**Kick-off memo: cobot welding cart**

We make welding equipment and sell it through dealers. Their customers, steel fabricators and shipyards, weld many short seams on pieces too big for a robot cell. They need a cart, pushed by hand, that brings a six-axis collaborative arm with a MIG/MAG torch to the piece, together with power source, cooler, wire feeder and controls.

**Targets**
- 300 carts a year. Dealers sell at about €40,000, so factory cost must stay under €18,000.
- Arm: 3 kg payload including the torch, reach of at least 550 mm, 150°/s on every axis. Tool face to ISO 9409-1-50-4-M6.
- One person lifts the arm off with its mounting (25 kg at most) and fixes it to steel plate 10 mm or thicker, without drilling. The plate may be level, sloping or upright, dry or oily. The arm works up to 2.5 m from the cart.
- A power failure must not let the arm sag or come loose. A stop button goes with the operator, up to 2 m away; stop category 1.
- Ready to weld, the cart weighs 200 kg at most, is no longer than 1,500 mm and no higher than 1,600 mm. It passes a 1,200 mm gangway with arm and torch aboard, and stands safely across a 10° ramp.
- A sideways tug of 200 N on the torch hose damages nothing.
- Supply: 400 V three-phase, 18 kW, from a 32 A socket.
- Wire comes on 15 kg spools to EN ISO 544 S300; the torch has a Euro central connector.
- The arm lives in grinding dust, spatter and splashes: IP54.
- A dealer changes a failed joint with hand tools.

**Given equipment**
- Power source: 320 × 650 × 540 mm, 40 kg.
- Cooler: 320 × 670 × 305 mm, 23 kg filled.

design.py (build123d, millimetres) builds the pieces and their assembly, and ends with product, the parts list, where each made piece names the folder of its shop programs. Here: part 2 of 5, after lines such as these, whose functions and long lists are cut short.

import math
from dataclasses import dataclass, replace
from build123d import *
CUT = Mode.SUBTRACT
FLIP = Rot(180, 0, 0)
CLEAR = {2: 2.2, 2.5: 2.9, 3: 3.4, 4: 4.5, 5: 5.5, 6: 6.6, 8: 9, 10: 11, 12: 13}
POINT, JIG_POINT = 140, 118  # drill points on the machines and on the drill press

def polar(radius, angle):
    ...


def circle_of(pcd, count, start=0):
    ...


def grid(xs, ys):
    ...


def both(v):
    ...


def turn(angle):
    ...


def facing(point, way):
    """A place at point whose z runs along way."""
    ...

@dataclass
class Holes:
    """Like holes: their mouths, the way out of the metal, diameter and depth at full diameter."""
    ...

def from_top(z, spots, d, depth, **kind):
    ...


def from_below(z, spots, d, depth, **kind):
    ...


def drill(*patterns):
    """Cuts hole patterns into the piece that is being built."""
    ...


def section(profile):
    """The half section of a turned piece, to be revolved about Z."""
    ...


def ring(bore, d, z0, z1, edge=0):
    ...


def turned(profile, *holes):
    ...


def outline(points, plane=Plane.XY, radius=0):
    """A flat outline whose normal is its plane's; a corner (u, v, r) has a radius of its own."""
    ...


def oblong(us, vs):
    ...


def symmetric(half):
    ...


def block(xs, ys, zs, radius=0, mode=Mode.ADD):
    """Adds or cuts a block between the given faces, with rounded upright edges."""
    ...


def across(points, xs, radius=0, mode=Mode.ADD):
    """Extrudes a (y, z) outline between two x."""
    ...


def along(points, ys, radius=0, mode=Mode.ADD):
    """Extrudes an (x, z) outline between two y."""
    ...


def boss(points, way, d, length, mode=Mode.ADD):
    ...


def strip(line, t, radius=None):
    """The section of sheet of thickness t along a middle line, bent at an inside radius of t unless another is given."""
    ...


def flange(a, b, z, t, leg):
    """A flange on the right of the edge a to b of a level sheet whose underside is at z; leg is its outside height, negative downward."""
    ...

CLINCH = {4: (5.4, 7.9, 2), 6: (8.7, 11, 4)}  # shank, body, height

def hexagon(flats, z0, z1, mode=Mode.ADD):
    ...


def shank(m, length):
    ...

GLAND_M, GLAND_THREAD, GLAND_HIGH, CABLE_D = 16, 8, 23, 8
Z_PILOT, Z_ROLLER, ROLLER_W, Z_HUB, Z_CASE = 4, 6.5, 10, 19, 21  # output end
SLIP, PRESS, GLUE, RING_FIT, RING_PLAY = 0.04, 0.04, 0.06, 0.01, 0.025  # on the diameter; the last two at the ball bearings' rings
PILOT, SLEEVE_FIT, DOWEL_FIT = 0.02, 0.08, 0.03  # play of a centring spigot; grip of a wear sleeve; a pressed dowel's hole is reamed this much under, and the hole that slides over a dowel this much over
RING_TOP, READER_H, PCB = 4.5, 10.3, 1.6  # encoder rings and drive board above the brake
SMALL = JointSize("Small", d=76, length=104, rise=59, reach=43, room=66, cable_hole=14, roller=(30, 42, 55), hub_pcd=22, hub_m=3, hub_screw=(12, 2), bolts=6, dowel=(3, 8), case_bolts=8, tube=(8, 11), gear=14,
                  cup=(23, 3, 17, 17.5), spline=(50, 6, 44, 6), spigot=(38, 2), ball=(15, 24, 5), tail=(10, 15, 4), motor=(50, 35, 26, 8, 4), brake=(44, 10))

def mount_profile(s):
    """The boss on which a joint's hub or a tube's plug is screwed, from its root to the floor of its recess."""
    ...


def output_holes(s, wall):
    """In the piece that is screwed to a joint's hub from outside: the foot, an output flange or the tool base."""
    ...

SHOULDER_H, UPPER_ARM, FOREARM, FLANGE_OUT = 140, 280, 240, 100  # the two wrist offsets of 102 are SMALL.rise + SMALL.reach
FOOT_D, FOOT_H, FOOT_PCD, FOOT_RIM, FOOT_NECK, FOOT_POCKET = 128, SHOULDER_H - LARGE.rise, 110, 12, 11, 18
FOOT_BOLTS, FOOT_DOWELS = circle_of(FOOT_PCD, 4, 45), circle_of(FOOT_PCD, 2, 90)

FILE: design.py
# Tool end: z = 0 at J6's seam, the flange's face at z = -TOOL_L. Face to ISO 9409-1-50-4-M6.
TOOL_L, TOOL_BASE_T, TOOL_D, TOOL_RIM, TOOL_ROOM, LIGHT_Z, TOOL_FLOOR = FLANGE_OUT - SMALL.rise, 6, 72, 66, 54, -13, -28
ISO_D, ISO_PCD, ISO_RECESS, ISO_RECESS_DEPTH = 63, 50, 31.5, 5
ISO_SPOTS, ISO_DOWEL = circle_of(ISO_PCD, 4, 45), [(0, ISO_PCD / 2)]
TOOL_SPOTS, TOOL_BOARD_SPOTS, TOOL_BOARD_D, TOOL_BOARD_HOLE, TOOL_PILOT = circle_of(60, 4, 30), circle_of(44, 2, 90), 52, 10, -8
RELIEF_D, RELIEF_Z, RELIEF_CORNER, LUG_D, LUG_INSIDE = 50.4, -5, 2, 5.2, 38.6  # room under the board, which lies on two lugs
TOOL_DOWEL, TOOL_DOWEL_SPOTS, DOWEL_IN_BASE = (3, 8), circle_of(60, 1, 90), 3.5  # it clocks the flange on the base
TOOL_BASE_PROFILE = [(SMALL.cable_hole, RELIEF_Z, 0.5), (LUG_INSIDE, RELIEF_Z), (LUG_INSIDE, TOOL_PILOT), (TOOL_ROOM - SLIP, TOOL_PILOT, 0.4), (TOOL_ROOM - SLIP, -TOOL_BASE_T), (SMALL.d, -TOOL_BASE_T, 0.5), (SMALL.d, 0, 0.5),
                     *mount_profile(SMALL), (SMALL.cable_hole, Z_PILOT)]
TOOL_BASE_HOLES = [from_top(0, TOOL_SPOTS, 3, TOOL_BASE_T, through=True, tap=TOOL_BASE_T), *output_holes(SMALL, -RELIEF_Z),
                   from_below(-TOOL_BASE_T, TOOL_DOWEL_SPOTS, TOOL_DOWEL[0] - DOWEL_FIT, DOWEL_IN_BASE + 0.6, ream=True), from_below(TOOL_PILOT, TOOL_BOARD_SPOTS, 2.5, 6.3, tap=5.2)]
TOOL_FLANGE_PROFILE = [(0, ISO_RECESS_DEPTH - TOOL_L), (ISO_RECESS, ISO_RECESS_DEPTH - TOOL_L), (ISO_RECESS, -TOOL_L, 0.4), (ISO_D, -TOOL_L, 0.5), (ISO_D, 6 - TOOL_L), (TOOL_D, 6 - TOOL_L, 0.8), (TOOL_D, LIGHT_Z), (TOOL_RIM, LIGHT_Z),
                       (TOOL_RIM, -TOOL_BASE_T, 0.3), (TOOL_ROOM, -TOOL_BASE_T, 0.3), (TOOL_ROOM, TOOL_FLOOR), (0, TOOL_FLOOR)]
FLANGE_SINK, PORT_PITCH = 9.5, 1  # the flange unscrews from the front and lays the tool board open
TOOL_FLANGE_HOLES = [from_top(-TOOL_BASE_T, TOOL_SPOTS, CLEAR[3], TOOL_L - TOOL_BASE_T - FLANGE_SINK, through=True), from_top(-TOOL_BASE_T, TOOL_DOWEL_SPOTS, TOOL_DOWEL[0] + DOWEL_FIT, 5.5, ream=True),
                     from_below(-TOOL_L, TOOL_SPOTS, CLEAR[3], FLANGE_SINK + 1, through=True, counterbore=(6, FLANGE_SINK)),
                     from_below(-TOOL_L, ISO_SPOTS, 6, 11, tap=9), from_below(-TOOL_L, ISO_DOWEL, 6, 7, ream=True)]
PORT_ANGLES = (135, 180)  # drag button, tool socket
TOOL_PORTS = [Holes([(*polar(TOOL_D / 2, a), -22)], (*polar(1, a), 0), 8, 10, through=True, tap=10, counterbore=(13, 1.5), fine=PORT_PITCH) for a in PORT_ANGLES]
LIGHT_HOLES = [Holes([(*polar(TOOL_RIM / 2, a), -10.5)], (*polar(1, a), 0), 4, 6.5, through=True) for a in (20, 70, 110, 160, 200, 250, 290, 340)]
LIGHT_RING_PROFILE = ring(TOOL_RIM + 0.2, TOOL_D, LIGHT_Z, -TOOL_BASE_T - 0.2, 0.3)  # bedded all round in clear silicone, which seals the light holes


def board_relief():
    with BuildSketch() as relief:
        Circle(RELIEF_D / 2)
        for x, y in TOOL_BOARD_SPOTS:
            SlotCenterPoint((1.2 * x, 1.2 * y), (x, y), LUG_D, mode=CUT)
        fillet([v for v in relief.vertices() if math.hypot(v.X, v.Y) > RELIEF_D / 2 - 0.1 and abs(v.X) < LUG_D], RELIEF_CORNER)
    return relief.face()


def make_tool_base():
    relief = Pos(0, 0, TOOL_PILOT) * board_relief()
    with BuildPart() as base:
        revolve(section(TOOL_BASE_PROFILE), Axis.Z)
        extrude(relief, RELIEF_Z - TOOL_PILOT, dir=(0, 0, 1), mode=CUT)
        drill(*TOOL_BASE_HOLES)
    return base.part


def make_tool_flange():
    return turned(TOOL_FLANGE_PROFILE, *TOOL_FLANGE_HOLES, *TOOL_PORTS, *LIGHT_HOLES)


def make_light_ring():
    return turned(LIGHT_RING_PROFILE)


def make_tool_board():
    with BuildPart() as board:
        with BuildSketch():
            Circle(TOOL_BOARD_D / 2)
            Circle(TOOL_BOARD_HOLE / 2, mode=CUT)
            with Locations(*TOOL_BOARD_SPOTS):
                Circle(2.7 / 2, mode=CUT)
        extrude(amount=PCB)
    return board.part


PORT_THREAD, SOCKET_HIGH = 7, 4


def make_drag_button():
    return turned([*shank(8, PORT_THREAD), (12, 0), (12, 2, 0.5), (8, 2), (7.5, 2.8), (0, 2.8)])


def make_tool_socket():
    return turned([*shank(8, PORT_THREAD), (11, 0), (11, 2.5, 0.5), (8, 2.5), (8, SOCKET_HIGH), (6, SOCKET_HIGH), (6, 1), (0, 1)])


# ---------------------------------------------------------------- torch: z = 0 at the flange's face, +z toward the work
SENSOR_L, SENSOR_D, SENSOR_PLATE, SENSOR_LEAD = 84, 56, 9, (-54, 0, 44)
CLAMP_W, CLAMP_T, TORCH_OFF, TORCH_D, CLAMP_SLIT, CLAMP_CAP = 54, 28, 62, 34, 1, 26
SENSOR_THREADS = from_top(SENSOR_L, circle_of(26, 4, 45), 5, 12, tap=10)
SENSOR_PILOT, CLAMP_DOWEL, DOWEL_IN_CLAMP = (12, 4), (4, 10), 6  # a pilot and a dowel seat the clamp on the sensor; a second dowel keys the torch in the clamp
CLAMP_DOWEL_SPOTS, TORCH_KEY = [(0, -13)], (0, TORCH_D / 2 - TORCH_OFF, SENSOR_L + CLAMP_T / 2)
PINCH_SPOTS = grid(both(22), (SENSOR_L + 7, SENSOR_L + CLAMP_T - 7))
CLAMP_FOOT, CLAMP_STEP, CLAMP_TAIL = 10, -24, 17
CLAMP_OUTLINE = symmetric([(CLAMP_W / 2, CLAMP_SLIT / 2 - TORCH_OFF), (CLAMP_W / 2, CLAMP_STEP), (CLAMP_TAIL - 1, CLAMP_TAIL, 8)])
CLAMP_HOLES = [from_top(SENSOR_L + CLAMP_FOOT, [m[:2] for m in SENSOR_THREADS.mouths], CLEAR[5], CLAMP_FOOT, through=True, counterbore=(9, 5)),
               from_top(SENSOR_L + CLAMP_FOOT, [(0, 0)], SENSOR_PILOT[0], CLAMP_FOOT, through=True, ream=True),
               from_top(SENSOR_L + CLAMP_FOOT, CLAMP_DOWEL_SPOTS, CLAMP_DOWEL[0] - DOWEL_FIT, CLAMP_FOOT, through=True, ream=True),
               Holes([Vector(TORCH_KEY) - (0, 0.2, 0)], (0, -1, 0), CLAMP_DOWEL[0] - DOWEL_FIT, DOWEL_IN_CLAMP + 0.8, ream=True),
               Holes([(x, CLAMP_SLIT / 2 - TORCH_OFF, z) for x, z in PINCH_SPOTS], (0, -1, 0), 4, 13, tap=10.5)]
CLAMP_CAP_HOLES = Holes([(x, -TORCH_OFF - CLAMP_CAP, z) for x, z in PINCH_SPOTS], (0, -1, 0), CLEAR[4], CLAMP_CAP - CLAMP_SLIT / 2, through=True, counterbore=(7.5, 10))
TORCH_BACK, TORCH_NUT, NECK_BEND, NECK_D, NECK_ANGLE, NECK_TOWARD, NOZZLE_L = 25, (220, 255), 295, 16, 22, 20, 48
NECK_R = 50
NECK_END = Pos(NECK_R, 0, NECK_BEND) * Rot(0, NECK_ANGLE, 0) * Pos(-NECK_R, 0, 0)
NOZZLE_AT = Pos(0, -TORCH_OFF, 0) * turn(NECK_TOWARD) * NECK_END
SLEEVE_R, SLEEVE_ANGLE, SLEEVE_RIBS, SLEEVE_D, HOSE_D = 210, 36, 14, (35, 42), 30


def make_shock_sensor():
    pilot, top = SENSOR_PILOT[0] - PILOT, SENSOR_L + SENSOR_PILOT[1]
    with BuildPart() as sensor:
        revolve(section([(0, -4), (ISO_RECESS - SLIP, -4, 0.5), (ISO_RECESS - SLIP, 0), (ISO_D, 0, 0.5), (ISO_D, SENSOR_PLATE + 9, 1), (SENSOR_D - 4, SENSOR_PLATE + 9), (SENSOR_D - 4, 22), (SENSOR_D + 3, 22, 0.5),
                         (SENSOR_D + 3, 28, 0.5), (SENSOR_D, 28), (SENSOR_D, SENSOR_L - 10, 2), (38, SENSOR_L - 10), (38, SENSOR_L, 0.5), (pilot, SENSOR_L), (pilot, top, 0.5), (0, top)]), Axis.Z)
        drill(from_top(SENSOR_L, CLAMP_DOWEL_SPOTS, CLAMP_DOWEL[0], 5))
        drill(from_top(SENSOR_L, ISO_SPOTS, CLEAR[6], SENSOR_L, through=True, counterbore=(10.6, SENSOR_L - SENSOR_PLATE)), SENSOR_THREADS, from_below(0, [(x, -y) for x, y in ISO_DOWEL], 6 + DOWEL_FIT, 6.5))
        boss([SENSOR_LEAD], (1, 0, 0), 8, 27)  # its switch's outlet
        boss([SENSOR_LEAD], (1, 0, 0), 11, 14)
    return sensor.part


def make_torch_clamp():
    with BuildPart() as clamp:
        extrude(outline(CLAMP_OUTLINE, Plane.XY.offset(SENSOR_L)), CLAMP_T)
        block(both(CLAMP_W), (CLAMP_STEP, CLAMP_W), (SENSOR_L + CLAMP_FOOT, SENSOR_L + CLAMP_T), mode=CUT)
        boss([(0, -TORCH_OFF, SENSOR_L)], (0, 0, 1), TORCH_D, CLAMP_T, CUT)
        drill(*CLAMP_HOLES)
    return clamp.part


def make_clamp_cap():
    with BuildPart() as cap:
        block(both(CLAMP_W / 2), (-TORCH_OFF - CLAMP_CAP, -TORCH_OFF - CLAMP_SLIT / 2), (SENSOR_L, SENSOR_L + CLAMP_T))
        boss([(0, -TORCH_OFF, SENSOR_L)], (0, 0, 1), TORCH_D, CLAMP_T, CUT)
        drill(CLAMP_CAP_HOLES)
    return cap.part


def make_torch_handle():
    """Its plastic shell keeps the weld current from the arm."""
    return turned([(0, TORCH_BACK), (44, TORCH_BACK, 2), (44, SENSOR_L - 14), (40, SENSOR_L), (TORCH_D, SENSOR_L), (TORCH_D, TORCH_NUT[0] - 40), (TORCH_D - 3, TORCH_NUT[0]), (0, TORCH_NUT[0])],
                  Holes([(0, TORCH_D / 2, TORCH_KEY[2])], (0, 1, 0), CLAMP_DOWEL[0], 5))


def make_torch_neck():
    with BuildPart() as neck:
        revolve(section([(0, TORCH_NUT[0]), (38, TORCH_NUT[0], 1.5), (38, TORCH_NUT[1], 3), (NECK_D + 3, TORCH_NUT[1]), (NECK_D, TORCH_NUT[1] + 8), (NECK_D, NECK_BEND), (0, NECK_BEND)]), Axis.Z)
        revolve(neck.faces().sort_by(Axis.Z)[-1], Axis((NECK_R, 0, NECK_BEND), (0, 1, 0)), NECK_ANGLE)
        add(NECK_END * Solid.revolve(section(ring(0, 23, -11, 0, 1)), 360, Axis.Z))  # the nozzle's seat
    return neck.part


def make_gas_nozzle():
    return turned([(8, 0), (23, 0, 1), (23, 6), (21, 8), (21, NOZZLE_L - 16), (15, NOZZLE_L), (13, NOZZLE_L), (17, NOZZLE_L - 16), (17, 10), (8, 10)])


def make_contact_tip():
    return turned([(1.4, 0), (8, 0), (8, NOZZLE_L - 12), (4, NOZZLE_L - 1), (1.4, NOZZLE_L - 1)])


def sleeve_place(angle):
    """A place on the sleeve's curve behind the handle; z points away from the torch."""
    return Pos(-SLEEVE_R, 0, TORCH_BACK) * Rot(0, angle, 0) * Pos(SLEEVE_R, 0, 0) * FLIP


def make_hose_sleeve():
    steps = 2 * SLEEVE_RIBS
    with BuildPart() as sleeve:
        add(Solid.make_loft([Wire.make_circle(SLEEVE_D[k % 2] / 2, Plane(sleeve_place(SLEEVE_ANGLE * k / steps))) for k in range(steps + 1)], ruled=True))
        revolve(Face(Wire.make_circle(HOSE_D / 2 + 1, Plane(sleeve_place(-1)))), Axis((-SLEEVE_R, 0, TORCH_BACK), (0, 1, 0)), SLEEVE_ANGLE + 2, mode=CUT)
    return sleeve.part


# ---------------------------------------------------------------- magnetic base: z = 0 at the magnets' soles, a magnet along +x
# The magnets hold 130 N m about J1 on dry plate and 65 N m on oily plate. J1 takes 36 N m to start or stop the outstretched, loaded arm in 0.3 s, and the controller's safe torque limit
# keeps it under 45 N m on this base. Only a loss of power closes J1's brake at speed: its 0.5 N m put 41 N m into the base, or 59 with the gear's friction.
MAGNET_X, MAGNET_W, MAGNET_H, BRACKET_T = (92, 152), 48, 30, 8
PLATE_Z, PLATE_FLAT, PLATE_HALF, DISC_D, DISC_T = (20, 45), 90, 48, 150, 6
BRACKET_X, BRACKET_W = (62, MAGNET_X[1] - 1), 46
BRACKET_TOP, PLATE_CORNER, BRACKET_CORNER = MAGNET_H + BRACKET_T, 4, 6
ARMS = (0, 120, 240)
PLATE_OUTLINE = [tuple((turn(a) * Pos(PLATE_FLAT, y)).position)[:2] for a in ARMS for y in both(PLATE_HALF)]
BRACKET_SPOTS, MAGNET_SPOTS, POLE_SCREWS = grid([81], both(14)), [(106, 0), (138, 0)], (112, 132)
FOOT_TURN = -45  # the foot on the plate
FOOT_DOWEL_IN = 8  # the dowels are pressed into the plate and reach through the disc
EYE_SHANK, EYE_COLLAR, EYE_RING, EYE_TURN = 13, (20, 6), (20, 36), 28  # DIN 580 M8: the ring's inside and outside; the eye holds the torch hose's strap and the safety chain
EYE_HOLE = from_top(PLATE_Z[1], [polar(87, EYE_TURN)], 8, 19, tap=15)
PLATE_HOLES = [from_top(PLATE_Z[1], [tuple((turn(a) * Pos(p)).position)[:2] for a in ARMS for p in BRACKET_SPOTS], CLEAR[5], PLATE_Z[1] - BRACKET_TOP, through=True),
               from_top(PLATE_Z[1], circle_of(FOOT_PCD, 4, 45 + FOOT_TURN), 6, 15, tap=12), from_top(PLATE_Z[1], circle_of(FOOT_PCD, 2, 90 + FOOT_TURN), 5 - DOWEL_FIT, FOOT_DOWEL_IN + 0.6, ream=True)]
BRACKET_HOLES = [from_top(BRACKET_TOP, BRACKET_SPOTS, 5, BRACKET_T, through=True, tap=BRACKET_T), from_top(BRACKET_TOP, MAGNET_SPOTS, CLEAR[6], BRACKET_T, through=True, counterbore=(11, 3.5))]
DISC_HOLES = [from_top(DISC_T, FOOT_BOLTS, CLEAR[6], DISC_T, through=True), from_top(DISC_T, FOOT_DOWELS, CLEAR[6], DISC_T, through=True)]
MAGNET_THREADS = from_top(MAGNET_H, MAGNET_SPOTS, 6, 10, tap=9)
BRACKET_POCKET = [(BRACKET_X[0], -BRACKET_W / 2 - 0.1, 5.5), (120, -BRACKET_W / 2 - 0.1, 5.5), (120, BRACKET_W / 2 + 0.1, 5.5), (BRACKET_X[0], BRACKET_W / 2 + 0.1, 5.5)]


def make_base_plate():
    with BuildPart() as plate:
        extrude(outline(PLATE_OUTLINE, Plane.XY.offset(PLATE_Z[0]), PLATE_CORNER), PLATE_Z[1] - PLATE_Z[0])
        for a in ARMS:
            extrude(turn(a) * outline(BRACKET_POCKET), BRACKET_TOP, mode=CUT)
        drill(*PLATE_HOLES, EYE_HOLE)
    return plate.part


def make_eye_bolt():
    (inside, outside), (d, high) = EYE_RING, EYE_COLLAR
    with BuildPart() as eye:
        revolve(section([*shank(8, EYE_SHANK), (d, 0), (d, high, 1), (0, high)]), Axis.Z)
        revolve(Face(Wire.make_circle((outside - inside) / 4, Plane(((outside + inside) / 4, 0, outside / 2), z_dir=(0, 0, 1)))), Axis((0, 0, outside / 2), (0, 1, 0)))
    return eye.part


def make_riser_disc():
    return turned(ring(0, DISC_D, 0, DISC_T), *DISC_HOLES)


def make_magnet_bracket():
    with BuildPart() as bracket:
        block(BRACKET_X, both(BRACKET_W / 2), (MAGNET_H, BRACKET_TOP), BRACKET_CORNER)
        drill(*BRACKET_HOLES)
    return bracket.part


def make_magnet():
    with BuildPart() as magnet:
        block(MAGNET_X, both(MAGNET_W / 2), (0, MAGNET_H), 1.5)
        block(MAGNET_X, both(4), (0, 2), mode=CUT)  # between its poles
        boss([(MAGNET_X[1], 0, MAGNET_H / 2)], (-1, 0, 0), 17, 2, CUT)
        boss([(MAGNET_X[1] - 2, 0, MAGNET_H / 2)], (1, 0, 0), 13, 2)  # the end of the switching shaft, turned by a key
        across([(y, z + MAGNET_H / 2) for y, z in circle_of(7, 6)], (MAGNET_X[1] - 6, MAGNET_X[1]), mode=CUT)
        for side in both(1):  # the screws of its pole plates
            boss([(x, side * MAGNET_W / 2, MAGNET_H - 4.5) for x in POLE_SCREWS], (0, side, 0), 7, 4)
            for x in POLE_SCREWS:
                along([(x + u, MAGNET_H - 4.5 + v) for u, v in circle_of(3.5, 6)], sorted(side * (MAGNET_W / 2 + w) for w in (1.5, 4)), mode=CUT)
        drill(MAGNET_THREADS)
    return magnet.part


# ---------------------------------------------------------------- cart (in the product's frame)
DECK_Z, DECK_T, DECK_HALF, PLATFORM_HALF, DECK_LIP = 150, 3, 160, 250, 43
DECK_Y = (-92, 95, 200, 900)  # rear edge, end of the platform's side lips, end of the taper, front edge
DECK_UNDER = DECK_Z - DECK_T
WHEEL_D, WHEEL_W, HUB_W, AXLE_D, AXLE_Y, WASHER_T = 250, 50, 58, 20, 22, 3
WHEEL_PLAY = (0.2, 1.3)  # along the axle, inside and outside each hub
WHEEL_X = PLATFORM_HALF + WASHER_T + WHEEL_PLAY[0] + HUB_W / 2
AXLE_HALF = WHEEL_X + HUB_W / 2 + WHEEL_PLAY[1]
AXLE_HOLE = AXLE_D + 0.5
AXLE_HOLE_Z = (WHEEL_D + AXLE_D - AXLE_HOLE) / 2  # the axle bears on the top of its holes
RAIL, RAIL_Y, RAIL_CAP = (20, 40, 2), (-83, 802), 3  # box section, welded shut at both ends
RAIL_X = DECK_HALF - RAIL[0] / 2 - 3
BEAM_T, BEAM_HALF, BEAM_Y, BEAM_LIP, BEAM_EAR = 4, 274, (RAIL_Y[1] + RAIL_CAP, 950), 22, 40
BEAM_Z = DECK_UNDER - BEAM_T
EAR_HOLE, EAR_W = (BEAM_Y[1] - 37, BEAM_Z + 26), 46  # (y, z)
CASTOR_AT, CASTOR_D, CASTOR_TRAIL, CASTOR_TURN, CASTOR_PLATE = (214, 878), 125, 38, 20, 3
CASTOR_HOLES = grid(both(30), both(40))
CASTOR_SPOTS = [(side * CASTOR_AT[0] + x, CASTOR_AT[1] + y) for side in both(1) for x, y in CASTOR_HOLES]
UPRIGHT_X, UPRIGHT_Y, UPRIGHT_TOP, UPRIGHT_LEG, UPRIGHT_T, SHOE_T = -238, (-38, 134), 955, 42, 3, 6
UPRIGHT_MID = sum(UPRIGHT_Y) / 2
UPRIGHT_HOLE, UPRIGHT_HOLES_Z = 62, (660, 776, 892)
TIE_SPOTS, TIE_HIGH = [(UPRIGHT_MID, 430), (25, 570), (100, 700)], 5  # (y, z)
SHOE_SPOTS = grid((-218, -182), (-12, 108))
COOLER_SPOTS = grid(both(105), (330, 760))


def make_deck():
    rear, side = DECK_Y[0] + 2 * DECK_T, PLATFORM_HALF - 2 * DECK_T
    with BuildPart() as deck:
        extrude(outline(symmetric([(side, rear), (side, DECK_Y[1] + 50, 5), (DECK_HALF, DECK_Y[2], 20), (DECK_HALF, DECK_Y[3], 5)]), Plane.XY.offset(DECK_UNDER)), DECK_T)
        flange((2 - side, rear), (side - 2, rear), DECK_UNDER, DECK_T, -DECK_LIP)
        flange((side, rear + 2), (side, DECK_Y[1]), DECK_UNDER, DECK_T, -DECK_LIP)
        flange((-side, DECK_Y[1]), (-side, rear + 2), DECK_UNDER, DECK_T, -DECK_LIP)
        boss([(-AXLE_HALF, AXLE_Y, AXLE_HOLE_Z)], (1, 0, 0), AXLE_HOLE, 2 * AXLE_HALF, CUT)
        drill(from_top(DECK_Z, SHOE_SPOTS + COOLER_SPOTS, CLEAR[8], DECK_T, through=True))
    return deck.part


RAIL_HOLE = Holes([(RAIL[0] / 2, AXLE_Y, AXLE_HOLE_Z)], (1, 0, 0), AXLE_HOLE, RAIL[0], through=True)


def make_rail():
    w, h, t = RAIL
    with BuildPart() as rail:
        along(oblong(both(w / 2), (DECK_UNDER - h, DECK_UNDER)), RAIL_Y, 2 * t)
        along(oblong(both(w / 2 - t), (DECK_UNDER - h + t, DECK_UNDER - t)), RAIL_Y, t, CUT)
        drill(RAIL_HOLE)
    return rail.part


def make_rail_cap():
    with BuildPart() as cap:
        block(both(RAIL[0] / 2 - 1), both(RAIL[1] / 2 - 1), (0, RAIL_CAP), 3)
    return cap.part


KEEPER_T, KEEPER_OUTLINE = 6, [(132, -80), (132, 200), (50, 200), (-132, 75), (-132, 0), (40, -80)]


def make_keeper_plate():
    """It thickens the deck under the arm's magnets, which hold little on thin sheet."""
    with BuildPart() as plate:
        extrude(outline(KEEPER_OUTLINE, radius=10), KEEPER_T)
    return plate.part


def make_castor_beam():
    y0, y1, x = BEAM_Y[0] + 2 * BEAM_T, BEAM_Y[1] - 2 * BEAM_T, BEAM_HALF - 2 * BEAM_T
    ear = [EAR_HOLE[0] + y for y in both(EAR_W / 2)]
    with BuildPart() as beam:
        extrude(outline(symmetric([(x - 18, y0), (x, y0 + 18), (x, y1)]), Plane.XY.offset(BEAM_Z)), BEAM_T)
        flange((18 - x, y0), (x - 18, y0), BEAM_Z, BEAM_T, -BEAM_LIP)
        flange((x, y1), (-x, y1), BEAM_Z, BEAM_T, -BEAM_LIP)
        flange((x, ear[0]), (x, ear[1]), BEAM_Z, BEAM_T, BEAM_EAR)  # lashing ears
        flange((-x, ear[1]), (-x, ear[0]), BEAM_Z, BEAM_T, BEAM_EAR)
        boss([(-BEAM_HALF, *EAR_HOLE)], (1, 0, 0), 12, 2 * BEAM_HALF, CUT)
        drill(from_top(DECK_UNDER, CASTOR_SPOTS, CLEAR[8], BEAM_T, through=True))
    return beam.part


AXLE_THREADS = [from_top(AXLE_HALF, [(0, 0)], 8, 21, tap=17, point=JIG_POINT), from_below(-AXLE_HALF, [(0, 0)], 8, 21, tap=17, point=JIG_POINT)]


def make_axle():
    return turned(ring(0, AXLE_D, -AXLE_HALF, AXLE_HALF), *AXLE_THREADS)


RIM_D = 172


def make_tyre():
    half = WHEEL_W / 2
    with BuildPart() as tyre:
        revolve(outline([(RIM_D / 2, 3 - half), (RIM_D / 2 + 8, -half), (WHEEL_D / 2, -half, 15), (WHEEL_D / 2, half, 15), (RIM_D / 2 + 8, half), (RIM_D / 2, half - 3)], Plane.XZ), Axis.Z)
        for z in (-8, 0, 8):  # tread
            revolve(section(ring(WHEEL_D - 3, WHEEL_D + 2, z - 1, z + 1)), Axis.Z, mode=CUT)
    return tyre.part


def make_wheel_centre():
    half = [(AXLE_D + 0.1, HUB_W / 2), (46, HUB_W / 2), (50, HUB_W / 2 - 4), (58, HUB_W / 2 - 4), (64, 12), (130, 12), (140, 20), (RIM_D, WHEEL_W / 2 - 3)]
    return turned([*[(d, -z) for d, z in half], *half[::-1]], from_top(12, circle_of(98, 6), 26, 24, through=True))


def make_castor_plate():
    with BuildPart() as plate:
        block(both(42.5), both(50), (-CASTOR_PLATE, 0), 7)
        revolve(section([(0, -16.5), (12, -16.5), (12, -7.5), (58, -7.5), (46, -CASTOR_PLATE), (0, -CASTOR_PLATE)]), Axis.Z)
        drill(from_top(0, CASTOR_HOLES, CLEAR[8], CASTOR_PLATE, through=True))
    return plate.part


CASTOR_AXLE = (-CASTOR_TRAIL, 0, CASTOR_D / 2 - BEAM_Z)


def make_castor_fork():
    x, _, z = CASTOR_AXLE
    with BuildPart() as fork:
        along([(-31, -12), (31, -12), (31, -24), (x + 8, z - 14, 10), (x - 16, z - 10, 10)], both(24.5))
        along([(-30, -32), (-30, -46), (-124, -64), (-124, -56)], both(24.5))  # brake pedal
        block((-104, 40), both(22), (-120, -14.5), mode=CUT)
        revolve(section([(0, -12), (64, -12), (58, -7.6), (0, -7.6)]), Axis.Z)
        boss([(0, 0, 0)], (0, 0, -1), 12.1, 20, CUT)
        boss([(x, -30, z)], (0, 1, 0), 10, 60)
        for ys in ((-30, -24.5), (24.5, 30)):
            along([(x + u, z + v) for u, v in circle_of(18, 6)], ys)
    return fork.part


def make_castor_wheel():
    half = [(10.1, 21.8), (22, 21.8), (26, 7), (84, 7), (88, 15), (98, 15), (98, 16)]
    with BuildPart() as wheel:
        revolve(outline([*[(d / 2, -z) for d, z in half], (CASTOR_D / 2, -16, 6), (CASTOR_D / 2, 16, 6), *[(d / 2, z) for d, z in half[::-1]]], Plane.XZ), Axis.Z)
    return wheel.part


# Boxes on the upright's back
BOX_X, BOX_Y, BOX_Z, BOX_T, BOX_LIP = (-445, UPRIGHT_X), (-174, 86), (354, 630), 1.5, 18
BOX_SPOTS = grid((-12, 60), (385, 600))  # (y, z)
MAINS_X, MAINS_Y, MAINS_Z, MAINS_LID = (-322, UPRIGHT_X), (-38, 134), (720, 955), 24
MAINS_SPOTS = grid((UPRIGHT_MID - 58, UPRIGHT_MID + 58), (740, 935))  # (y, z)
BUTTON_X, BUTTON_Z, BUTTON_W = (-258, -192), (350, 486), 60
BUTTON_SPOTS = grid([-212], (400, 465))  # (x, z) of two keyhole studs: the button box lifts off and goes with the operator
HANGER_SHANK, HANGER_NECK, HANGER_HEAD, KEYHOLE_L = 5.4, (4, 2.5), (8, 1.5), 10
CONTROLLER_SPOTS = grid((-15, 68), (460, 545))  # (y, z); the screws' heads lie in holes of the upright
FRAME_EARTH, DOOR_EARTH = (UPRIGHT_X + UPRIGHT_T, -18, 688), (BOX_X[0] - BOX_T, -90, 520)  # heads of the earth studs


def make_upright():
    t = UPRIGHT_T
    x, tip, y0, y1 = UPRIGHT_X + t / 2, UPRIGHT_X + UPRIGHT_LEG, UPRIGHT_Y[0] + t / 2, UPRIGHT_Y[1] - t / 2
    with BuildPart() as upright:
        extrude(outline(strip([(tip, y0), (x, y0), (x, y1), (tip, y1)], t), Plane.XY.offset(DECK_Z + SHOE_T)), UPRIGHT_TOP - DECK_Z - SHOE_T)
        boss([(UPRIGHT_X, UPRIGHT_MID, z) for z in UPRIGHT_HOLES_Z], (1, 0, 0), UPRIGHT_HOLE, t, CUT)
        boss([(UPRIGHT_X, y, z) for y, z in BOX_SPOTS + MAINS_SPOTS], (1, 0, 0), CLEAR[6], t, CUT)
        boss([(x, UPRIGHT_Y[1], z) for x, z in BUTTON_SPOTS], (0, -1, 0), HANGER_SHANK, t, CUT)
        boss([(UPRIGHT_X, y, z) for y, z in CONTROLLER_SPOTS], (1, 0, 0), 10, t, CUT)
        boss([FRAME_EARTH], (-1, 0, 0), 4, t, CUT)
    return upright.part


def make_tie_mount():
    with BuildPart() as tie_mount:
        block(both(12.5), both(12.5), (0, 1.5), 2)
        block(both(5), both(5), (1.5, TIE_HIGH))
        for xs, ys in ((both(2.5), both(5)), (both(5), both(2.5))):
            block(xs, ys, (1.5, TIE_HIGH - 1.2), mode=CUT)
    return tie_mount.part


def make_upright_shoe():
    with BuildPart() as shoe:
        block((UPRIGHT_X - 6, -168), (UPRIGHT_Y[0] - 8, UPRIGHT_Y[1] + 8), (DECK_Z, DECK_Z + SHOE_T), 5)
        drill(from_top(DECK_Z + SHOE_T, SHOE_SPOTS, CLEAR[8], SHOE_T, through=True))
    return shoe.part


LOUVRE, LOUVRE_X, LOUVRES_Z = (108, 6, 2.5), -364, [512 + 11 * k for k in range(9)]  # length, width, height
SWITCH_AT, SWITCH_M, SWITCH_SCREW = (-382, BOX_Y[0], 403), 16, (-408, BOX_Y[0], 417)  # the screw keeps the switch from turning
SWITCH_BODY, SWITCH_BUSH, SWITCH_SHAFT, SWITCH_PITCH = (64, 44, 40), 7, (6, 19), 14  # behind the panel, with shrouded screw terminals
BOX_LUG, BOX_LUG_SPOTS, ROOF_SCREW = (30, 20, 3), grid([UPRIGHT_Y[0] - 15], (380, 604)), (BOX_X[1], -158, 619)  # (y, z); the lugs set the box against the upright's edge
HOLDER_SPOTS = [(-326, 446), (-298, 446), (-272, 446), (-272, 384)]  # (x, z)
SUPPLY_X, SUPPLY_Z, SUPPLY_T = (-424, -300), (382, 607), 41  # 225 x 124 x 41
SUPPLY_SPOTS = [(sum(SUPPLY_X) / 2 + x, sum(SUPPLY_Z) / 2 + z) for x, z in grid(both(25), both(75))]  # a screw may enter 4 deep at most
CONTROLLER_Y, CONTROLLER_Z, CONTROLLER_T, CONTROLLER_FEET = (-166, 79), (428, 608), 44.5, 9
DOOR_SPOTS = grid((-130, 42), (BOX_Z[0] + 11, BOX_Z[1] - 11))  # (y, z)
AERIAL_AT, AERIAL_M, TOP_GLAND = (-308, -112, BOX_Z[1]), 8, (-357, -45, BOX_Z[1])
FLOOR_GLANDS, EARTH_AT, STRAP_AT = [(-372, y, BOX_Z[0]) for y in (-85, -42)], (-415, 20, BOX_Z[0]), (-418, -145, BOX_Z[0])
STOP_GLAND, ARM_SOCKET, ARM_SOCKET_M, ARM_SOCKET_Z = (-322, 20, BOX_Z[1]), (-277, BOX_Y[1], 398), 20, (-10, 24)
GLANDS = [(TOP_GLAND, (0, 0, 1)), *[(p, (0, 0, -1)) for p in FLOOR_GLANDS], (STOP_GLAND, (0, 0, 1))]

SHUNT_X, SHUNT_Y, SHUNT_H = (-285, -250), (-160, -66), 41
SHUNT_THREADS = from_below(BOX_Z[0] + BOX_T, grid([sum(SHUNT_X) / 2], (SHUNT_Y[0] + 10, SHUNT_Y[1] - 10)), 4, 9, tap=8)
EARTH_STUDS = [(Pos(EARTH_AT), BOX_T), (Pos(STRAP_AT), BOX_T), (facing(DOOR_EARTH, (1, 0, 0)), BOX_T), (facing(FRAME_EARTH, (-1, 0, 0)), UPRIGHT_T)]  # each with its sheet; the paint is masked round them
VENT, VENT_SPOTS = (60, 4), grid([-318], range(-140, 30, 14))  # air comes in through the floor and leaves by the louvres
CONTROLLER_PORTS = {"welder": (-85, 470, 16, 14), "buttons": (-42, 470, 33, 12), "arm": (0, 470, 27, 16), "supply": (-15, 555, 12, 16), "aerial": (-112, 520, 9, 9),
                    "stop": (22, 505, 21, 12), "shunt": (-135, 470, 12, 16)}  # y, z, width, height


def box_wrap():
    t = BOX_T
    x, y0, y1 = BOX_X[1] - t / 2, BOX_Y[0] + t / 2, BOX_Y[1] - t / 2
    with BuildPart() as wrap:
        extrude(outline(strip([(BOX_X[0], y0), (x, y0), (x, y1), (BOX_X[0], y1)], t), Plane.XY.offset(BOX_Z[0])), BOX_Z[1] - BOX_Z[0])
        boss([SWITCH_AT], (0, 1, 0), SWITCH_M + 0.3, t, CUT)
        boss([SWITCH_SCREW], (0, 1, 0), CLEAR[4], t, CUT)
        boss([ARM_SOCKET], (0, -1, 0), ARM_SOCKET_M + 0.3, t, CUT)
        boss([ROOF_SCREW], (-1, 0, 0), CLEAR[4], t, CUT)
        boss([(u, BOX_Y[0], z) for u, z in HOLDER_SPOTS], (0, 1, 0), CLINCH[4][0], t, CUT)
        boss([(u, BOX_Y[1], z) for u, z in SUPPLY_SPOTS], (0, -1, 0), CLEAR[4], t, CUT)
        boss([(BOX_X[1], v, z) for v, z in CONTROLLER_SPOTS], (-1, 0, 0), CLEAR[4], t, CUT)
        boss([(BOX_X[1], v, z) for v, z in BOX_SPOTS + BOX_LUG_SPOTS], (-1, 0, 0), CLINCH[6][0], t, CUT)
    return wrap.part


def make_box_shell():
    t, (length, wide, high), y, wrap, hoods = BOX_T, LOUVRE, BOX_Y[0], box_wrap(), {}
    for lower in (0, t):  # a louvre's hood and its underside; it opens downward
        mouth = [(-length / 2, y + lower), (high - length / 2, y + lower - high), (length / 2 - high, y + lower - high), (length / 2, y + lower), (length / 2, y + t + lower), (-length / 2, y + t + lower)]
        slope = outline([(y + lower - high, -wide / 2), (y + lower, wide / 2), (y + 3 * t, wide / 2), (y + 3 * t, -wide / 2)], Plane.YZ.offset(-length))
        hoods[lower] = Solid.extrude(outline(mouth, Plane.XY.offset(-wide / 2)), (0, 0, wide)) & Solid.extrude(slope, (2 * length, 0, 0))
    with BuildPart() as shell:
        add(wrap)
        with Locations(*[(LOUVRE_X, 0, z) for z in LOUVRES_Z]):
            add(hoods[0])
            add(hoods[t], mode=CUT)
    return shell.part


def box_end(z, leg, holes, vents=()):
    """A pan that is spot welded into the shell; the door is screwed to its front flange."""
    t = BOX_T
    x0, x1, y0, y1 = BOX_X[0] + 2 * t, BOX_X[1] - 3 * t, BOX_Y[0] + 3 * t + 0.1, BOX_Y[1] - 3 * t - 0.1
    corners = oblong((x0, x1), (y0, y1))
    with BuildPart() as pan:
        block((x0, x1), (y0, y1), (z, z + t))
        for a, b in zip(corners, corners[1:] + corners[:1]):
            relief = (Vector(b) - Vector(a)).normalized() * t
            flange(tuple(Vector(a) + relief)[:2], tuple(Vector(b) - relief)[:2], z, t, leg)
        for (x, y, _), d in holes:
            boss([(x, y, z)], (0, 0, 1), d, t, CUT)
        if vents:
            with BuildSketch(Plane.XY.offset(z)), Locations(*vents):
                SlotOverall(*VENT)
            extrude(amount=t, mode=CUT)
        boss([(BOX_X[0], y, v) for y, v in DOOR_SPOTS if abs(v - z) < BOX_LIP], (1, 0, 0), CLINCH[4][0], t, CUT)
        if leg < 0:
            boss([ROOF_SCREW], (-1, 0, 0), CLINCH[4][0], 2 * t, CUT)
    return pan.part


def make_box_roof():
    return box_end(BOX_Z[1] - BOX_T, -BOX_LIP, [(AERIAL_AT, AERIAL_M + 0.3), (TOP_GLAND, GLAND_M + 0.3), (STOP_GLAND, GLAND_M + 0.3)])


def make_box_floor():
    return box_end(BOX_Z[0], BOX_LIP, [(p, GLAND_M + 0.3) for p in FLOOR_GLANDS] + [(p, CLEAR[4]) for p in SHUNT_THREADS.mouths] + [(EARTH_AT, 4), (STRAP_AT, 4)], VENT_SPOTS)


DOOR_AT = Plane((BOX_X[0] - BOX_T, 0, 0), x_dir=(0, 1, 0), z_dir=(1, 0, 0)).location


def make_box_door():
    t, gap = BOX_T, 0.5
    ys, zs = (BOX_Y[0] - gap, BOX_Y[1] + gap), (BOX_Z[0] - gap, BOX_Z[1] + gap)
    corners = oblong(ys, zs)
    with BuildPart() as door:
        block(ys, zs, (0, t))
        for a, b in zip(corners, corners[1:] + corners[:1]):
            relief = (Vector(b) - Vector(a)).normalized() * t
            flange(tuple(Vector(a) + relief)[:2], tuple(Vector(b) - relief)[:2], 0, t, 14)
        drill(from_top(t, DOOR_SPOTS, CLEAR[4], t, through=True), from_top(t, [DOOR_EARTH[1:]], 4, t, through=True))
    return door.part


HOLDER_T, HOLDER_TIES = 3, [(-272, 412), (-272, 362)]


def make_lead_holder():
    with BuildPart() as holder:
        along([(-338, 460), (-260, 460), (-260, 348), (-284, 348), (-284, 432), (-332, 432), (-332, 382, 2), (-338, 382, 2)], (BOX_Y[0] - HOLDER_T, BOX_Y[0]), 5)
        boss([(x, BOX_Y[0], z) for x, z in HOLDER_SPOTS], (0, -1, 0), CLEAR[4], HOLDER_T, CUT)
    return holder.part


def make_box_lug():
    length, wide, t = BOX_LUG
    with BuildPart() as lug:
        block(both(length / 2), both(wide / 2), (0, t), 2)
        Hole(CLEAR[6] / 2)
    return lug.part


SWITCH_THREAD = from_top(-BOX_T, [(SWITCH_SCREW[0] - SWITCH_AT[0], SWITCH_SCREW[2] - SWITCH_AT[2])], 4, 9, tap=8)
KNOB_GRIP, KNOB_LEAD_IN = 0.04, (6.4, 15)  # the knob's bore is wide up to this height, and beyond it under the shaft's size, so that a thumb pushes it on


def switch_shaft(mode, tight=0):
    d, top = SWITCH_SHAFT[0] - tight, SWITCH_SHAFT[1]
    with BuildSketch(Plane.XY.offset(SWITCH_BUSH), mode=Mode.PRIVATE) as flatted:
        Circle(d / 2)
        with Locations((d - 1, 0)):
            Rectangle(d, d, mode=CUT)
    extrude(flatted.sketch, top - SWITCH_BUSH, mode=mode)


def make_power_switch():
    wide, high, deep = SWITCH_BODY
    with BuildPart() as switch:
        block(both(wide / 2), both(high / 2), (-BOX_T - deep, -BOX_T), 3)
        revolve(section([(0, -BOX_T), (SWITCH_M, -BOX_T), (SWITCH_M, SWITCH_BUSH, 0.6), (0, SWITCH_BUSH)]), Axis.Z)
        switch_shaft(Mode.ADD)
        drill(SWITCH_THREAD)
    return switch.part


def make_switch_knob():
    with BuildPart() as knob:
        revolve(section([(0, KNOB_LEAD_IN[1]), KNOB_LEAD_IN, (KNOB_LEAD_IN[0], SWITCH_BUSH + 1, 0.5), (26, SWITCH_BUSH + 1), (26, 1), (34, 1), (34, 6), (30, 16, 1.5), (0, 16)]), Axis.Z)
        block(both(4.5), both(12), (16, 24), 2)
        switch_shaft(CUT, KNOB_GRIP)
    return knob.part


def make_arm_socket():
    back, mouth = ARM_SOCKET_Z
    with BuildPart() as socket:
        revolve(section([*shank(ARM_SOCKET_M, -back), (23, 0), (23, mouth, 0.6), (0, mouth)]), Axis.Z)
        hexagon(25, 0, 4)
    return socket.part


def make_shunt_regulator():
    with BuildPart() as shunt:
        block(SHUNT_X, SHUNT_Y, (BOX_Z[0] + BOX_T, BOX_Z[0] + BOX_T + SHUNT_H), 2)
        drill(SHUNT_THREADS)
    return shunt.part


def make_aerial():
    return turned([*shank(AERIAL_M, 8), (14, 0), (13, 45), (11, 48), (7, 190, 1.5), (0, 190)])


SUPPLY_THREADS = Holes([(x, BOX_Y[1] - BOX_T, z) for x, z in SUPPLY_SPOTS], (0, 1, 0), 4, 6, tap=5)
CONTROLLER_THREADS = Holes([(BOX_X[1] - BOX_T, y, z) for y, z in CONTROLLER_SPOTS], (1, 0, 0), 4, 9, tap=8)
SUPPLY_FACE = BOX_Y[1] - BOX_T - SUPPLY_T
SUPPLY_IN, SUPPLY_OUT = ((x, SUPPLY_FACE - 10, 590) for x in (-398, -345))  # screw terminals
CONTROLLER_FACE = BOX_X[1] - BOX_T - CONTROLLER_FEET - CONTROLLER_T


def make_power_supply():
    with BuildPart() as supply:
        block(SUPPLY_X, (SUPPLY_FACE, SUPPLY_FACE + SUPPLY_T), SUPPLY_Z, 1)
        boss([(sum(SUPPLY_X) / 2, SUPPLY_FACE, SUPPLY_Z[0] + 45)], (0, 1, 0), 56, 3, CUT)  # fan
        block((SUPPLY_IN[0] - 16, SUPPLY_OUT[0] + 12), (SUPPLY_IN[1], SUPPLY_FACE), (SUPPLY_IN[2] - 7, SUPPLY_IN[2] + 7))
        drill(SUPPLY_THREADS)
    return supply.part


def make_controller():
    with BuildPart() as controller:
        block((CONTROLLER_FACE + 2, CONTROLLER_FACE + CONTROLLER_T), CONTROLLER_Y, CONTROLLER_Z, 2)
        for y, z, wide, high in CONTROLLER_PORTS.values():
            block((CONTROLLER_FACE, CONTROLLER_FACE + 2), (y - wide / 2, y + wide / 2), (z - high / 2, z + high / 2))
        boss(CONTROLLER_THREADS.mouths, (-1, 0, 0), 14, CONTROLLER_FEET)
        drill(CONTROLLER_THREADS)
    return controller.part


MAINS_THREADS = Holes([(UPRIGHT_X, y, z) for y, z in MAINS_SPOTS], (1, 0, 0), 6, 17, tap=15)
MAINS_GLAND = (-280, MAINS_Y[0] - 26, 835)
MAINS_OUTLETS = [(-280, y, MAINS_Z[0] - 14) for y in (60, 112)]
STOP_OUTLET = (-310, STOP_GLAND[1], MAINS_Z[0] - 10)  # to the contactors' coils and mirror contacts


def make_mains_box():
    with BuildPart() as box:
        across(oblong(MAINS_Y, MAINS_Z), MAINS_X, 6)
        boss([(MAINS_GLAND[0], MAINS_Y[0], MAINS_GLAND[2])], (0, -1, 0), 36, 8)
        boss([MAINS_GLAND], (0, 1, 0), 26, MAINS_Y[0] - MAINS_GLAND[1])
        boss(MAINS_OUTLETS, (0, 0, 1), 24, MAINS_Z[0] - MAINS_OUTLETS[0][2])
        boss([STOP_OUTLET], (0, 0, 1), 18, MAINS_Z[0] - STOP_OUTLET[2])
        drill(MAINS_THREADS)
    return box.part


def make_mains_lid():
    x = MAINS_X[0] - MAINS_LID
    with BuildPart() as lid:
        across(oblong((MAINS_Y[0] - 2, MAINS_Y[1] + 2), (MAINS_Z[0] + 10, MAINS_Z[1] - 12)), (x, MAINS_X[0]), 6)
        fillet(lid.faces().sort_by(Axis.X)[0].edges(), 4)
        along([(x, 735), (x - 34, 745, 28), (x - 34, 800, 16), (x, 830)], (MAINS_Y[0] + 3, MAINS_Y[1] - 3))  # hood over the breakers
    return lid.part


STOP_AT = (BUTTON_X[1], UPRIGHT_Y[1] + BUTTON_W / 2, 456)
BUTTON_LEAD = (sum(BUTTON_X) / 2, STOP_AT[1], BUTTON_Z[0] - 16)


def make_button_box():
    neck, head, lip = HANGER_NECK[0], HANGER_HEAD[0], HANGER_NECK[1] - 0.2
    with BuildPart() as box:
        across(oblong((UPRIGHT_Y[1], UPRIGHT_Y[1] + BUTTON_W), BUTTON_Z), BUTTON_X, 8)
        boss([(*STOP_AT[:2], z) for z in (372, 398, 424)], (1, 0, 0), 14, 3)
        boss([BUTTON_LEAD], (0, 0, 1), 16, 16)
        for x, z in BUTTON_SPOTS:  # keyholes
            for d, start, depth in ((neck, 0, lip), (head + 0.6, lip, 2.5)):
                with BuildSketch(Plane.XZ.offset(-UPRIGHT_Y[1] - start)):
                    SlotCenterPoint((x, z - KEYHOLE_L / 2), (x, z), d)
                extrude(amount=-depth, mode=CUT)
            boss([(x, UPRIGHT_Y[1], z - KEYHOLE_L)], (0, 1, 0), head + 0.6, lip, CUT)
    return box.part


def make_hanger_stud():
    (neck, z), (head, high) = HANGER_NECK, HANGER_HEAD
    return turned([(0, -UPRIGHT_T), (HANGER_SHANK, -UPRIGHT_T, 0.3), (HANGER_SHANK, 0), (neck, 0), (neck, z), (head, z), (head, z + high, 0.5), (0, z + high)])


def make_stop_button():
    return turned([(0, 0), (24, 0), (24, 12), (38, 14), (38, 22), (28, 27), (0, 28)])


# Cooler and inverter, bought whole
STACK_HALF, STACK_Y, COOLER_TOP, LID_TOP, CASE_TOP, ROOF_TOP, HANDLE_TOP = 157, (275, 895), 436, 454, 886, 936, 992
CORNER = 12
COOLER_THREADS = from_below(DECK_Z, COOLER_SPOTS, 8, 17, tap=15)
LUG_SPOTS, LUG_T = grid(both(70), (STACK_Y[0] - 11, STACK_Y[1] + 11)), 6
LID_THREADS = from_top(LID_TOP, LUG_SPOTS, 6, 14, tap=12)
HANDLES_Y = (325, 725)
HANDLE_THREADS = from_top(HANDLE_TOP, grid(both(70), [0]), 6, 17, tap=15)
RACK_SPOTS = grid([m[0] for m in HANDLE_THREADS.mouths], HANDLES_Y)
GRILLE_Y, GRILLE_Z, GRILLE_PITCH = (316, 632), (182, 392), 12
DATA_SOCKET, MAINS_INLET, REGULATOR_AT = (-30, STACK_Y[0] - 6, 858), (-120, STACK_Y[0] - 22, 800), (-122, STACK_Y[0], 496)
FEEDER_SOCKETS = [(-120, STACK_Y[0] - 12, z) for z in (720, 660)]
RETURN_SOCKET = (-20, STACK_Y[1] + 14, 495)
COOLER_LEAD = [(-45, STACK_Y[0] - 10, z) for z in (500, 400)]  # on the inverter, on the cooler
COOLANT_PORTS = [(x, STACK_Y[0] - 14, 300) for x in (-120, -85)]


def side_screws(spots):
    for side in both(1):
        boss([(side * STACK_HALF, y, z) for y, z in spots], (side, 0, 0), 9, 2)


def side_seams(zs):
    """Where the side panels meet the rear panel."""
    for side in both(1):
        block((side * (STACK_HALF - 1), side * (STACK_HALF + 1)), (STACK_Y[0] + CORNER + 1, STACK_Y[0] + CORNER + 2.5), zs, mode=CUT)


def make_cooler():
    rows = range(GRILLE_Z[0], GRILLE_Z[1], GRILLE_PITCH)
    spots = [(y + k % 2 * GRILLE_PITCH / 2, z) for k, z in enumerate(rows) for y in range(GRILLE_Y[0], GRILLE_Y[1], GRILLE_PITCH)]
    frame = oblong((GRILLE_Y[0] - 8, GRILLE_Y[1] + 10), (GRILLE_Z[0] - 8, GRILLE_Z[1] + 2))
    pierced = Face(Wire.make_polygon(frame), [Wire.make_polygon([(y + u, z + v) for u, v in circle_of(10, 4)]) for y, z in spots])
    with BuildPart() as cooler:
        block(both(STACK_HALF), STACK_Y, (DECK_Z, COOLER_TOP), CORNER)
        side_screws(grid((298, 860), (170, 415)))
        side_seams((DECK_Z, COOLER_TOP))
        boss([(x, STACK_Y[0], z) for x, z in ((41, 243), (41, 214), (94, 182), (94, 160), (14, 160))], (0, -1, 0), 9, 2)  # the screws of pump and tank
        boss(COOLANT_PORTS, (0, 1, 0), 18, 14)
        boss(COOLER_LEAD[1:], (0, 1, 0), 15, 10)
        drill(COOLER_THREADS)
        across(frame, (STACK_HALF - 25, STACK_HALF), mode=CUT)  # the radiator lies behind the pierced side
        boss([(STACK_HALF - 25, y, z) for y, z in grid((322, 590), (234, 365))], (1, 0, 0), 12, 22)  # the screws of its fan
        extrude(Plane.YZ.offset(STACK_HALF - 1.5) * pierced, 1.5, dir=(1, 0, 0), clean=False)
    return cooler.part


def make_cooler_lid():
    x = STACK_HALF + 2
    with BuildPart() as lid:
        extrude(outline(symmetric([(95, STACK_Y[0] - 26, 120), (x, STACK_Y[0] - 4, CORNER), (x, STACK_Y[1] + 4, CORNER), (95, STACK_Y[1] + 26, 120)]), Plane.XY.offset(COOLER_TOP)), LID_TOP - COOLER_TOP)
        chamfer(lid.faces().sort_by(Axis.Z)[-1].edges(), 2)
        for side in both(1):
            boss([(side * x, y, COOLER_TOP + 8) for y in (298, 585, 860)], (side, 0, 0), 9, 1.5)
        drill(LID_THREADS)
    return lid.part


FRONT = [(STACK_Y[1], LID_TOP), (STACK_Y[1], 520), (878, 735), (886, 775), (834, CASE_TOP)]  # the case's front edge


def make_inverter():
    y = STACK_Y[0]
    with BuildPart() as inverter:
        across([(y, CASE_TOP), (y, LID_TOP), *FRONT], both(STACK_HALF))
        fillet(inverter.edges().filter_by(Axis.Z).group_by(Axis.Y)[0], CORNER)
        side_screws([(298, 490), (298, 700), (590, 490), (860, 490), (860, 700)])
        side_seams((LID_TOP, CASE_TOP))
        along(oblong((-64, 125), (838, 880)), (y - 6, y), 4)  # interface and breaker cover, with its two end caps and ribs
        along(oblong((50, 105), (846, 872)), (y - 6, y - 3), 2, CUT)
        for x in (-55, 116):
            along(oblong((x - 8, x + 8), (840, 878)), (y - 10, y - 6), 3)
            boss([(x, y - 10, 859)], (0, -1, 0), 8, 2)
        for x in (28, 43):
            along(oblong((x - 1.5, x + 1.5), (840, 878)), (y - 8, y - 6))
        along(oblong((-42, 10), (766, 828)), (y - 10, y), 4)  # heater socket, with its flap
        along(oblong((-31, -1), (776, 820)), (y - 10, y - 7), 2, CUT)
        along(oblong((-90, 90), (590, 756)), (y - 4, y), 3)  # fan guard, on its square plate
        along(oblong((-86, 86), (594, 740)), (y - 12, y - 4), 45)
        boss([(x, y - 4, z) for x, z in grid(both(81), (598, 747))], (0, -1, 0), 8, 2)
        for z in range(607, 730, 14):
            half = min(74, 104 - abs(z - 663))
            along(oblong(both(half), (z, z + 8)), (y - 12, y - 5), mode=CUT)
        boss([MAINS_INLET], (0, 1, 0), 30, 22)
        boss(FEEDER_SOCKETS, (0, 1, 0), 32, 12)
        boss([RETURN_SOCKET], (0, -1, 0), 32, 14)
        boss(COOLER_LEAD[:1], (0, 1, 0), 15, 10)
        for x, v in LUG_SPOTS:
            block((x - 12, x + 12), (v - 11, v + 11), (LID_TOP, LID_TOP + LUG_T))
        drill(from_top(LID_TOP + LUG_T, LUG_SPOTS, CLEAR[6], LUG_T, through=True))
    return inverter.part


def make_inverter_roof():
    x, (y0, y1) = STACK_HALF + 2, (STACK_Y[0] - 6, FRONT[-1][0] + 34)
    plan = lambda half, a, b, z: outline(symmetric([(half - 55, a - 16, 30), (half, a, 8), (half, b, 8)]), Plane.XY.offset(z))
    with BuildPart() as roof:
        loft([plan(x, y0, y1, CASE_TOP), plan(x, y0, y1, CASE_TOP + 18), plan(x - 48, y0 + 22, y1 - 12, ROOF_TOP)], ruled=True)
        for side in both(1):
            boss([(side * x, y, CASE_TOP + 8) for y in (296, 540, 764)], (side, 0, 0), 9, 1.5)
    return roof.part


def make_inverter_bezel():
    with BuildPart() as bezel:
        across([*FRONT, (868, CASE_TOP), (912, 773), (897, 738), (922, 523), (914, LID_TOP)], both(STACK_HALF))
        block(both(STACK_HALF - 30), (800, 930), (LID_TOP, 740), mode=CUT)  # it frames the sockets
    return bezel.part


def make_inverter_handle():
    with BuildPart() as handle:
        along(symmetric([(108, ROOF_TOP), (108, ROOF_TOP + 8), (86, HANDLE_TOP, 8)]), both(22))
        along(symmetric([(66, ROOF_TOP), (52, HANDLE_TOP - 24, 8)]), both(22), mode=CUT)
        drill(HANDLE_THREADS)
    return handle.part


def make_gas_regulator():
    with BuildPart() as regulator:
        revolve(section([(0, 0), (22, 0), (22, 30), (72, 30, 4), (72, 58, 4), (0, 58)]), Axis.Z)
        boss([(-30, 0, 44)], (-1, 0, 0), 13.16, 20)  # G1/4 inlet for the works' gas line
    return regulator.part


REST, REST_HOLE = (EAR_W, 100, 5), 17  # an insulating tongue on the far lashing ear: the parked work clamp leads no weld current into the cart's earth
REST_WASHER = (10.5, 30, 2.5)  # under the bolt's head: at 10 N m, which a lock nut keeps, the acetal bears 8 MPa
REST_AT = facing((BEAM_T - BEAM_HALF, *EAR_HOLE), (1, 0, 0))
WORK_CLAMP = Pos((REST_AT * Pos(0, REST[1] - REST_HOLE, REST[2] / 2)).position)
WORK_CLAMP_LEAD = (-20, 0, 150)


def make_clamp_rest():
    wide, high, t = REST
    with BuildPart() as rest:
        block(both(wide / 2), (-REST_HOLE, high - REST_HOLE), (0, t), 4)
        Hole(CLEAR[10] / 2)
    return rest.part


def make_work_clamp():
    """The spring clamp that takes the weld current back from the work; z = 0 at the edge that it grips."""
    with BuildPart() as clamp:
        along([*symmetric([(8, 55), (16, 150), (28, 150), (16, 40), (18, 5), (8, -22), (REST[2] / 2, -22), (REST[2] / 2, -8), (9, 4), (6, 22)])], both(16))
    return clamp.part


# Rack, post and tray
RACK_HALF, RACK_Y, RACK_T, RACK_SLOTS = 130, (290, 752), 3, range(330, 730, 48)
RACK_TOP = HANDLE_TOP + RACK_T
POST_Y, POST_D, TRAY_TOP, TRAY_T, TRAY_HALF, TRAY_Y, TRAY_LIP, FEEDER_TURN = 500, 45, 1057, 3, 110, (-175, 188), 32, 5
POST_PLATE = (170, 160, 8)  # welded under rack and tray, it spreads the feeder's moment
POST_TOP = TRAY_TOP - TRAY_T - POST_PLATE[2]
# The feeder swivels after its torch hose: a pin under the tray turns in two bushes in the post, with play for the welds' shrinkage of the lower seat
PIN_D, PIN_PLAY, POST_SPIGOT, SWIVEL_BUSH, SWIVEL = 25, 0.25, 40, (28, 16.5, 35, 1.5), 45  # the bush: outside, length, flange and its thickness; degrees each way
POST_Z = (HANDLE_TOP - POST_PLATE[2] - 4, POST_TOP - SWIVEL_BUSH[3])
POST_PROFILE = [(SWIVEL_BUSH[0], POST_Z[0], 0.5), (POST_SPIGOT, POST_Z[0], 0.5), (POST_SPIGOT, RACK_TOP), (POST_D, RACK_TOP), (POST_D, POST_Z[1], 0.5), (SWIVEL_BUSH[0], POST_Z[1], 0.5)]
PIN_END, PIN_WASHER = POST_Z[0] - SWIVEL_BUSH[3] - 0.5, (8.4, 35, 3)  # a washer, bolted to the pin's end under the lower bush, keeps the feeder on
PIN_PROFILE = [(0, PIN_END), (PIN_D - PIN_PLAY, PIN_END, 1), (PIN_D - PIN_PLAY, POST_TOP), (POST_SPIGOT, POST_TOP), (POST_SPIGOT, TRAY_TOP, 0.5), (0, TRAY_TOP)]
PIN_THREAD = from_below(PIN_END, [(0, 0)], 8, 20, tap=16)
POST_THREAD = Holes([(POST_D / 2, 0, 1011)], (1, 0, 0), 8, 10, through=True, tap=10, counterbore=(12, 1))
SWIVEL_SCREW, SWIVEL_TIP, SWIVEL_KNOB = 16, (6, 2), (25, 14)  # a clamping screw's brass tip locks the pin while the cart is wheeled
SWIVEL_SOCKET = (6, 5)  # across flats, depth: the magnets' T-handled key reaches it between tray and rack
# A pin under the tray, in a rubber buffer, swings between two pins on the rack. A tug of 200 N on the torch plug puts 1.3 kN on them, and 85 MPa into their roots.
STOP_R, STOP_PIN, BUFFER_D, BUFFER_Z = 66, (16, 54), 36, (1005, 1035)
STOP_ANGLE = SWIVEL + 2 * math.degrees(math.asin((BUFFER_D + STOP_PIN[0]) / 4 / STOP_R))
STOP_SPOTS = [polar(STOP_R, 180 + a) for a in (0, *both(STOP_ANGLE))]  # the tray's, then the rack's two
HOOK_D, HOOK_Y, HOOK_X, HOOK_UP, HOOK_R = 16, 400, -410, 60, 32
HOOK_Z = HANDLE_TOP - 16
HOOK_PATH = [(RACK_HALF - RACK_T - 0.1, HOOK_Y, HOOK_Z), (HOOK_X, HOOK_Y, HOOK_Z), (HOOK_X, HOOK_Y, HOOK_Z + HOOK_UP)]
STAND_SPOTS = grid((-38, 28), (90, 160))
FEEDER_SPOTS = STAND_SPOTS + grid(both(55), [-95])


HOOK_HOLE = Holes([(-RACK_HALF, HOOK_Y, HOOK_Z)], (-1, 0, 0), HOOK_D + 0.5, RACK_T, through=True)  # drilled after bending


def rack_channel():
    t, x = RACK_T, RACK_HALF - RACK_T / 2
    with BuildPart() as rack:
        along(strip([(-x, RACK_TOP - 32), (-x, RACK_TOP - t / 2), (x, RACK_TOP - t / 2), (x, RACK_TOP - 32)], t), RACK_Y)
        with BuildSketch(Plane.YZ), Locations(*[(y, HOOK_Z) for y in RACK_SLOTS]):
            SlotOverall(26, 10)
        extrude(amount=RACK_HALF, mode=CUT)
        drill(from_top(RACK_TOP, RACK_SPOTS, CLEAR[6], t, through=True), from_top(RACK_TOP, [(0, POST_Y)], POST_SPIGOT + 0.4, t, through=True),
              from_top(RACK_TOP, [(x, POST_Y + y) for x, y in STOP_SPOTS[1:]], STOP_PIN[0] + 0.4, t, through=True))
    return rack.part


def make_rack():
    channel = rack_channel()
    with BuildPart() as rack:
        add(channel)
        drill(HOOK_HOLE)
    return rack.part


def make_hose_hook():
    with BuildPart() as hook:
        with BuildLine():
            FilletPolyline(*HOOK_PATH, radius=HOOK_R)
        with BuildSketch(Plane(HOOK_PATH[0], z_dir=(-1, 0, 0))):
            Circle(HOOK_D / 2)
        sweep()
    return hook.part


def make_post():
    return turned(POST_PROFILE, POST_THREAD)


def make_swivel_pin():
    return turned(PIN_PROFILE, PIN_THREAD)


def make_swivel_screw():
    (tip, tip_l), (d, high) = SWIVEL_TIP, SWIVEL_KNOB
    with BuildPart() as screw:
        revolve(section([(0, 0), (tip, 0), (tip, tip_l), (8, tip_l, 0.6), (8, SWIVEL_SCREW), (d, SWIVEL_SCREW, 1), (d, SWIVEL_SCREW + high, 2), (0, SWIVEL_SCREW + high)]), Axis.Z)
        boss([(x, y, SWIVEL_SCREW) for x, y in circle_of(d + 3, 6)], (0, 0, 1), 7, high, CUT)
        hexagon(SWIVEL_SOCKET[0], SWIVEL_SCREW + high - SWIVEL_SOCKET[1], SWIVEL_SCREW + high, CUT)
    return screw.part


def make_stop_pin():
    return turned(ring(0, STOP_PIN[0], 0, STOP_PIN[1]))


def make_stop_buffer():
    """Drawn free: its bore is under the pin's size."""
    return turned(ring(STOP_PIN[0] - 0.5, BUFFER_D, *BUFFER_Z, 1))


def make_swivel_bush():
    d, length, rim, t = SWIVEL_BUSH
    return turned([(PIN_D, t - length), (d + PRESS, t - length, 0.5), (d + PRESS, 0), (rim, 0), (rim, t), (PIN_D, t, 0.5)])


def make_post_plate():
    length, wide, t = POST_PLATE
    with BuildPart() as plate:
        block(both(length / 2), both(wide / 2), (0, t), 10)
        Hole(POST_SPIGOT / 2 + 0.1)
        drill(from_top(t, STOP_SPOTS, STOP_PIN[0] + 0.4, t, through=True))
    return plate.part
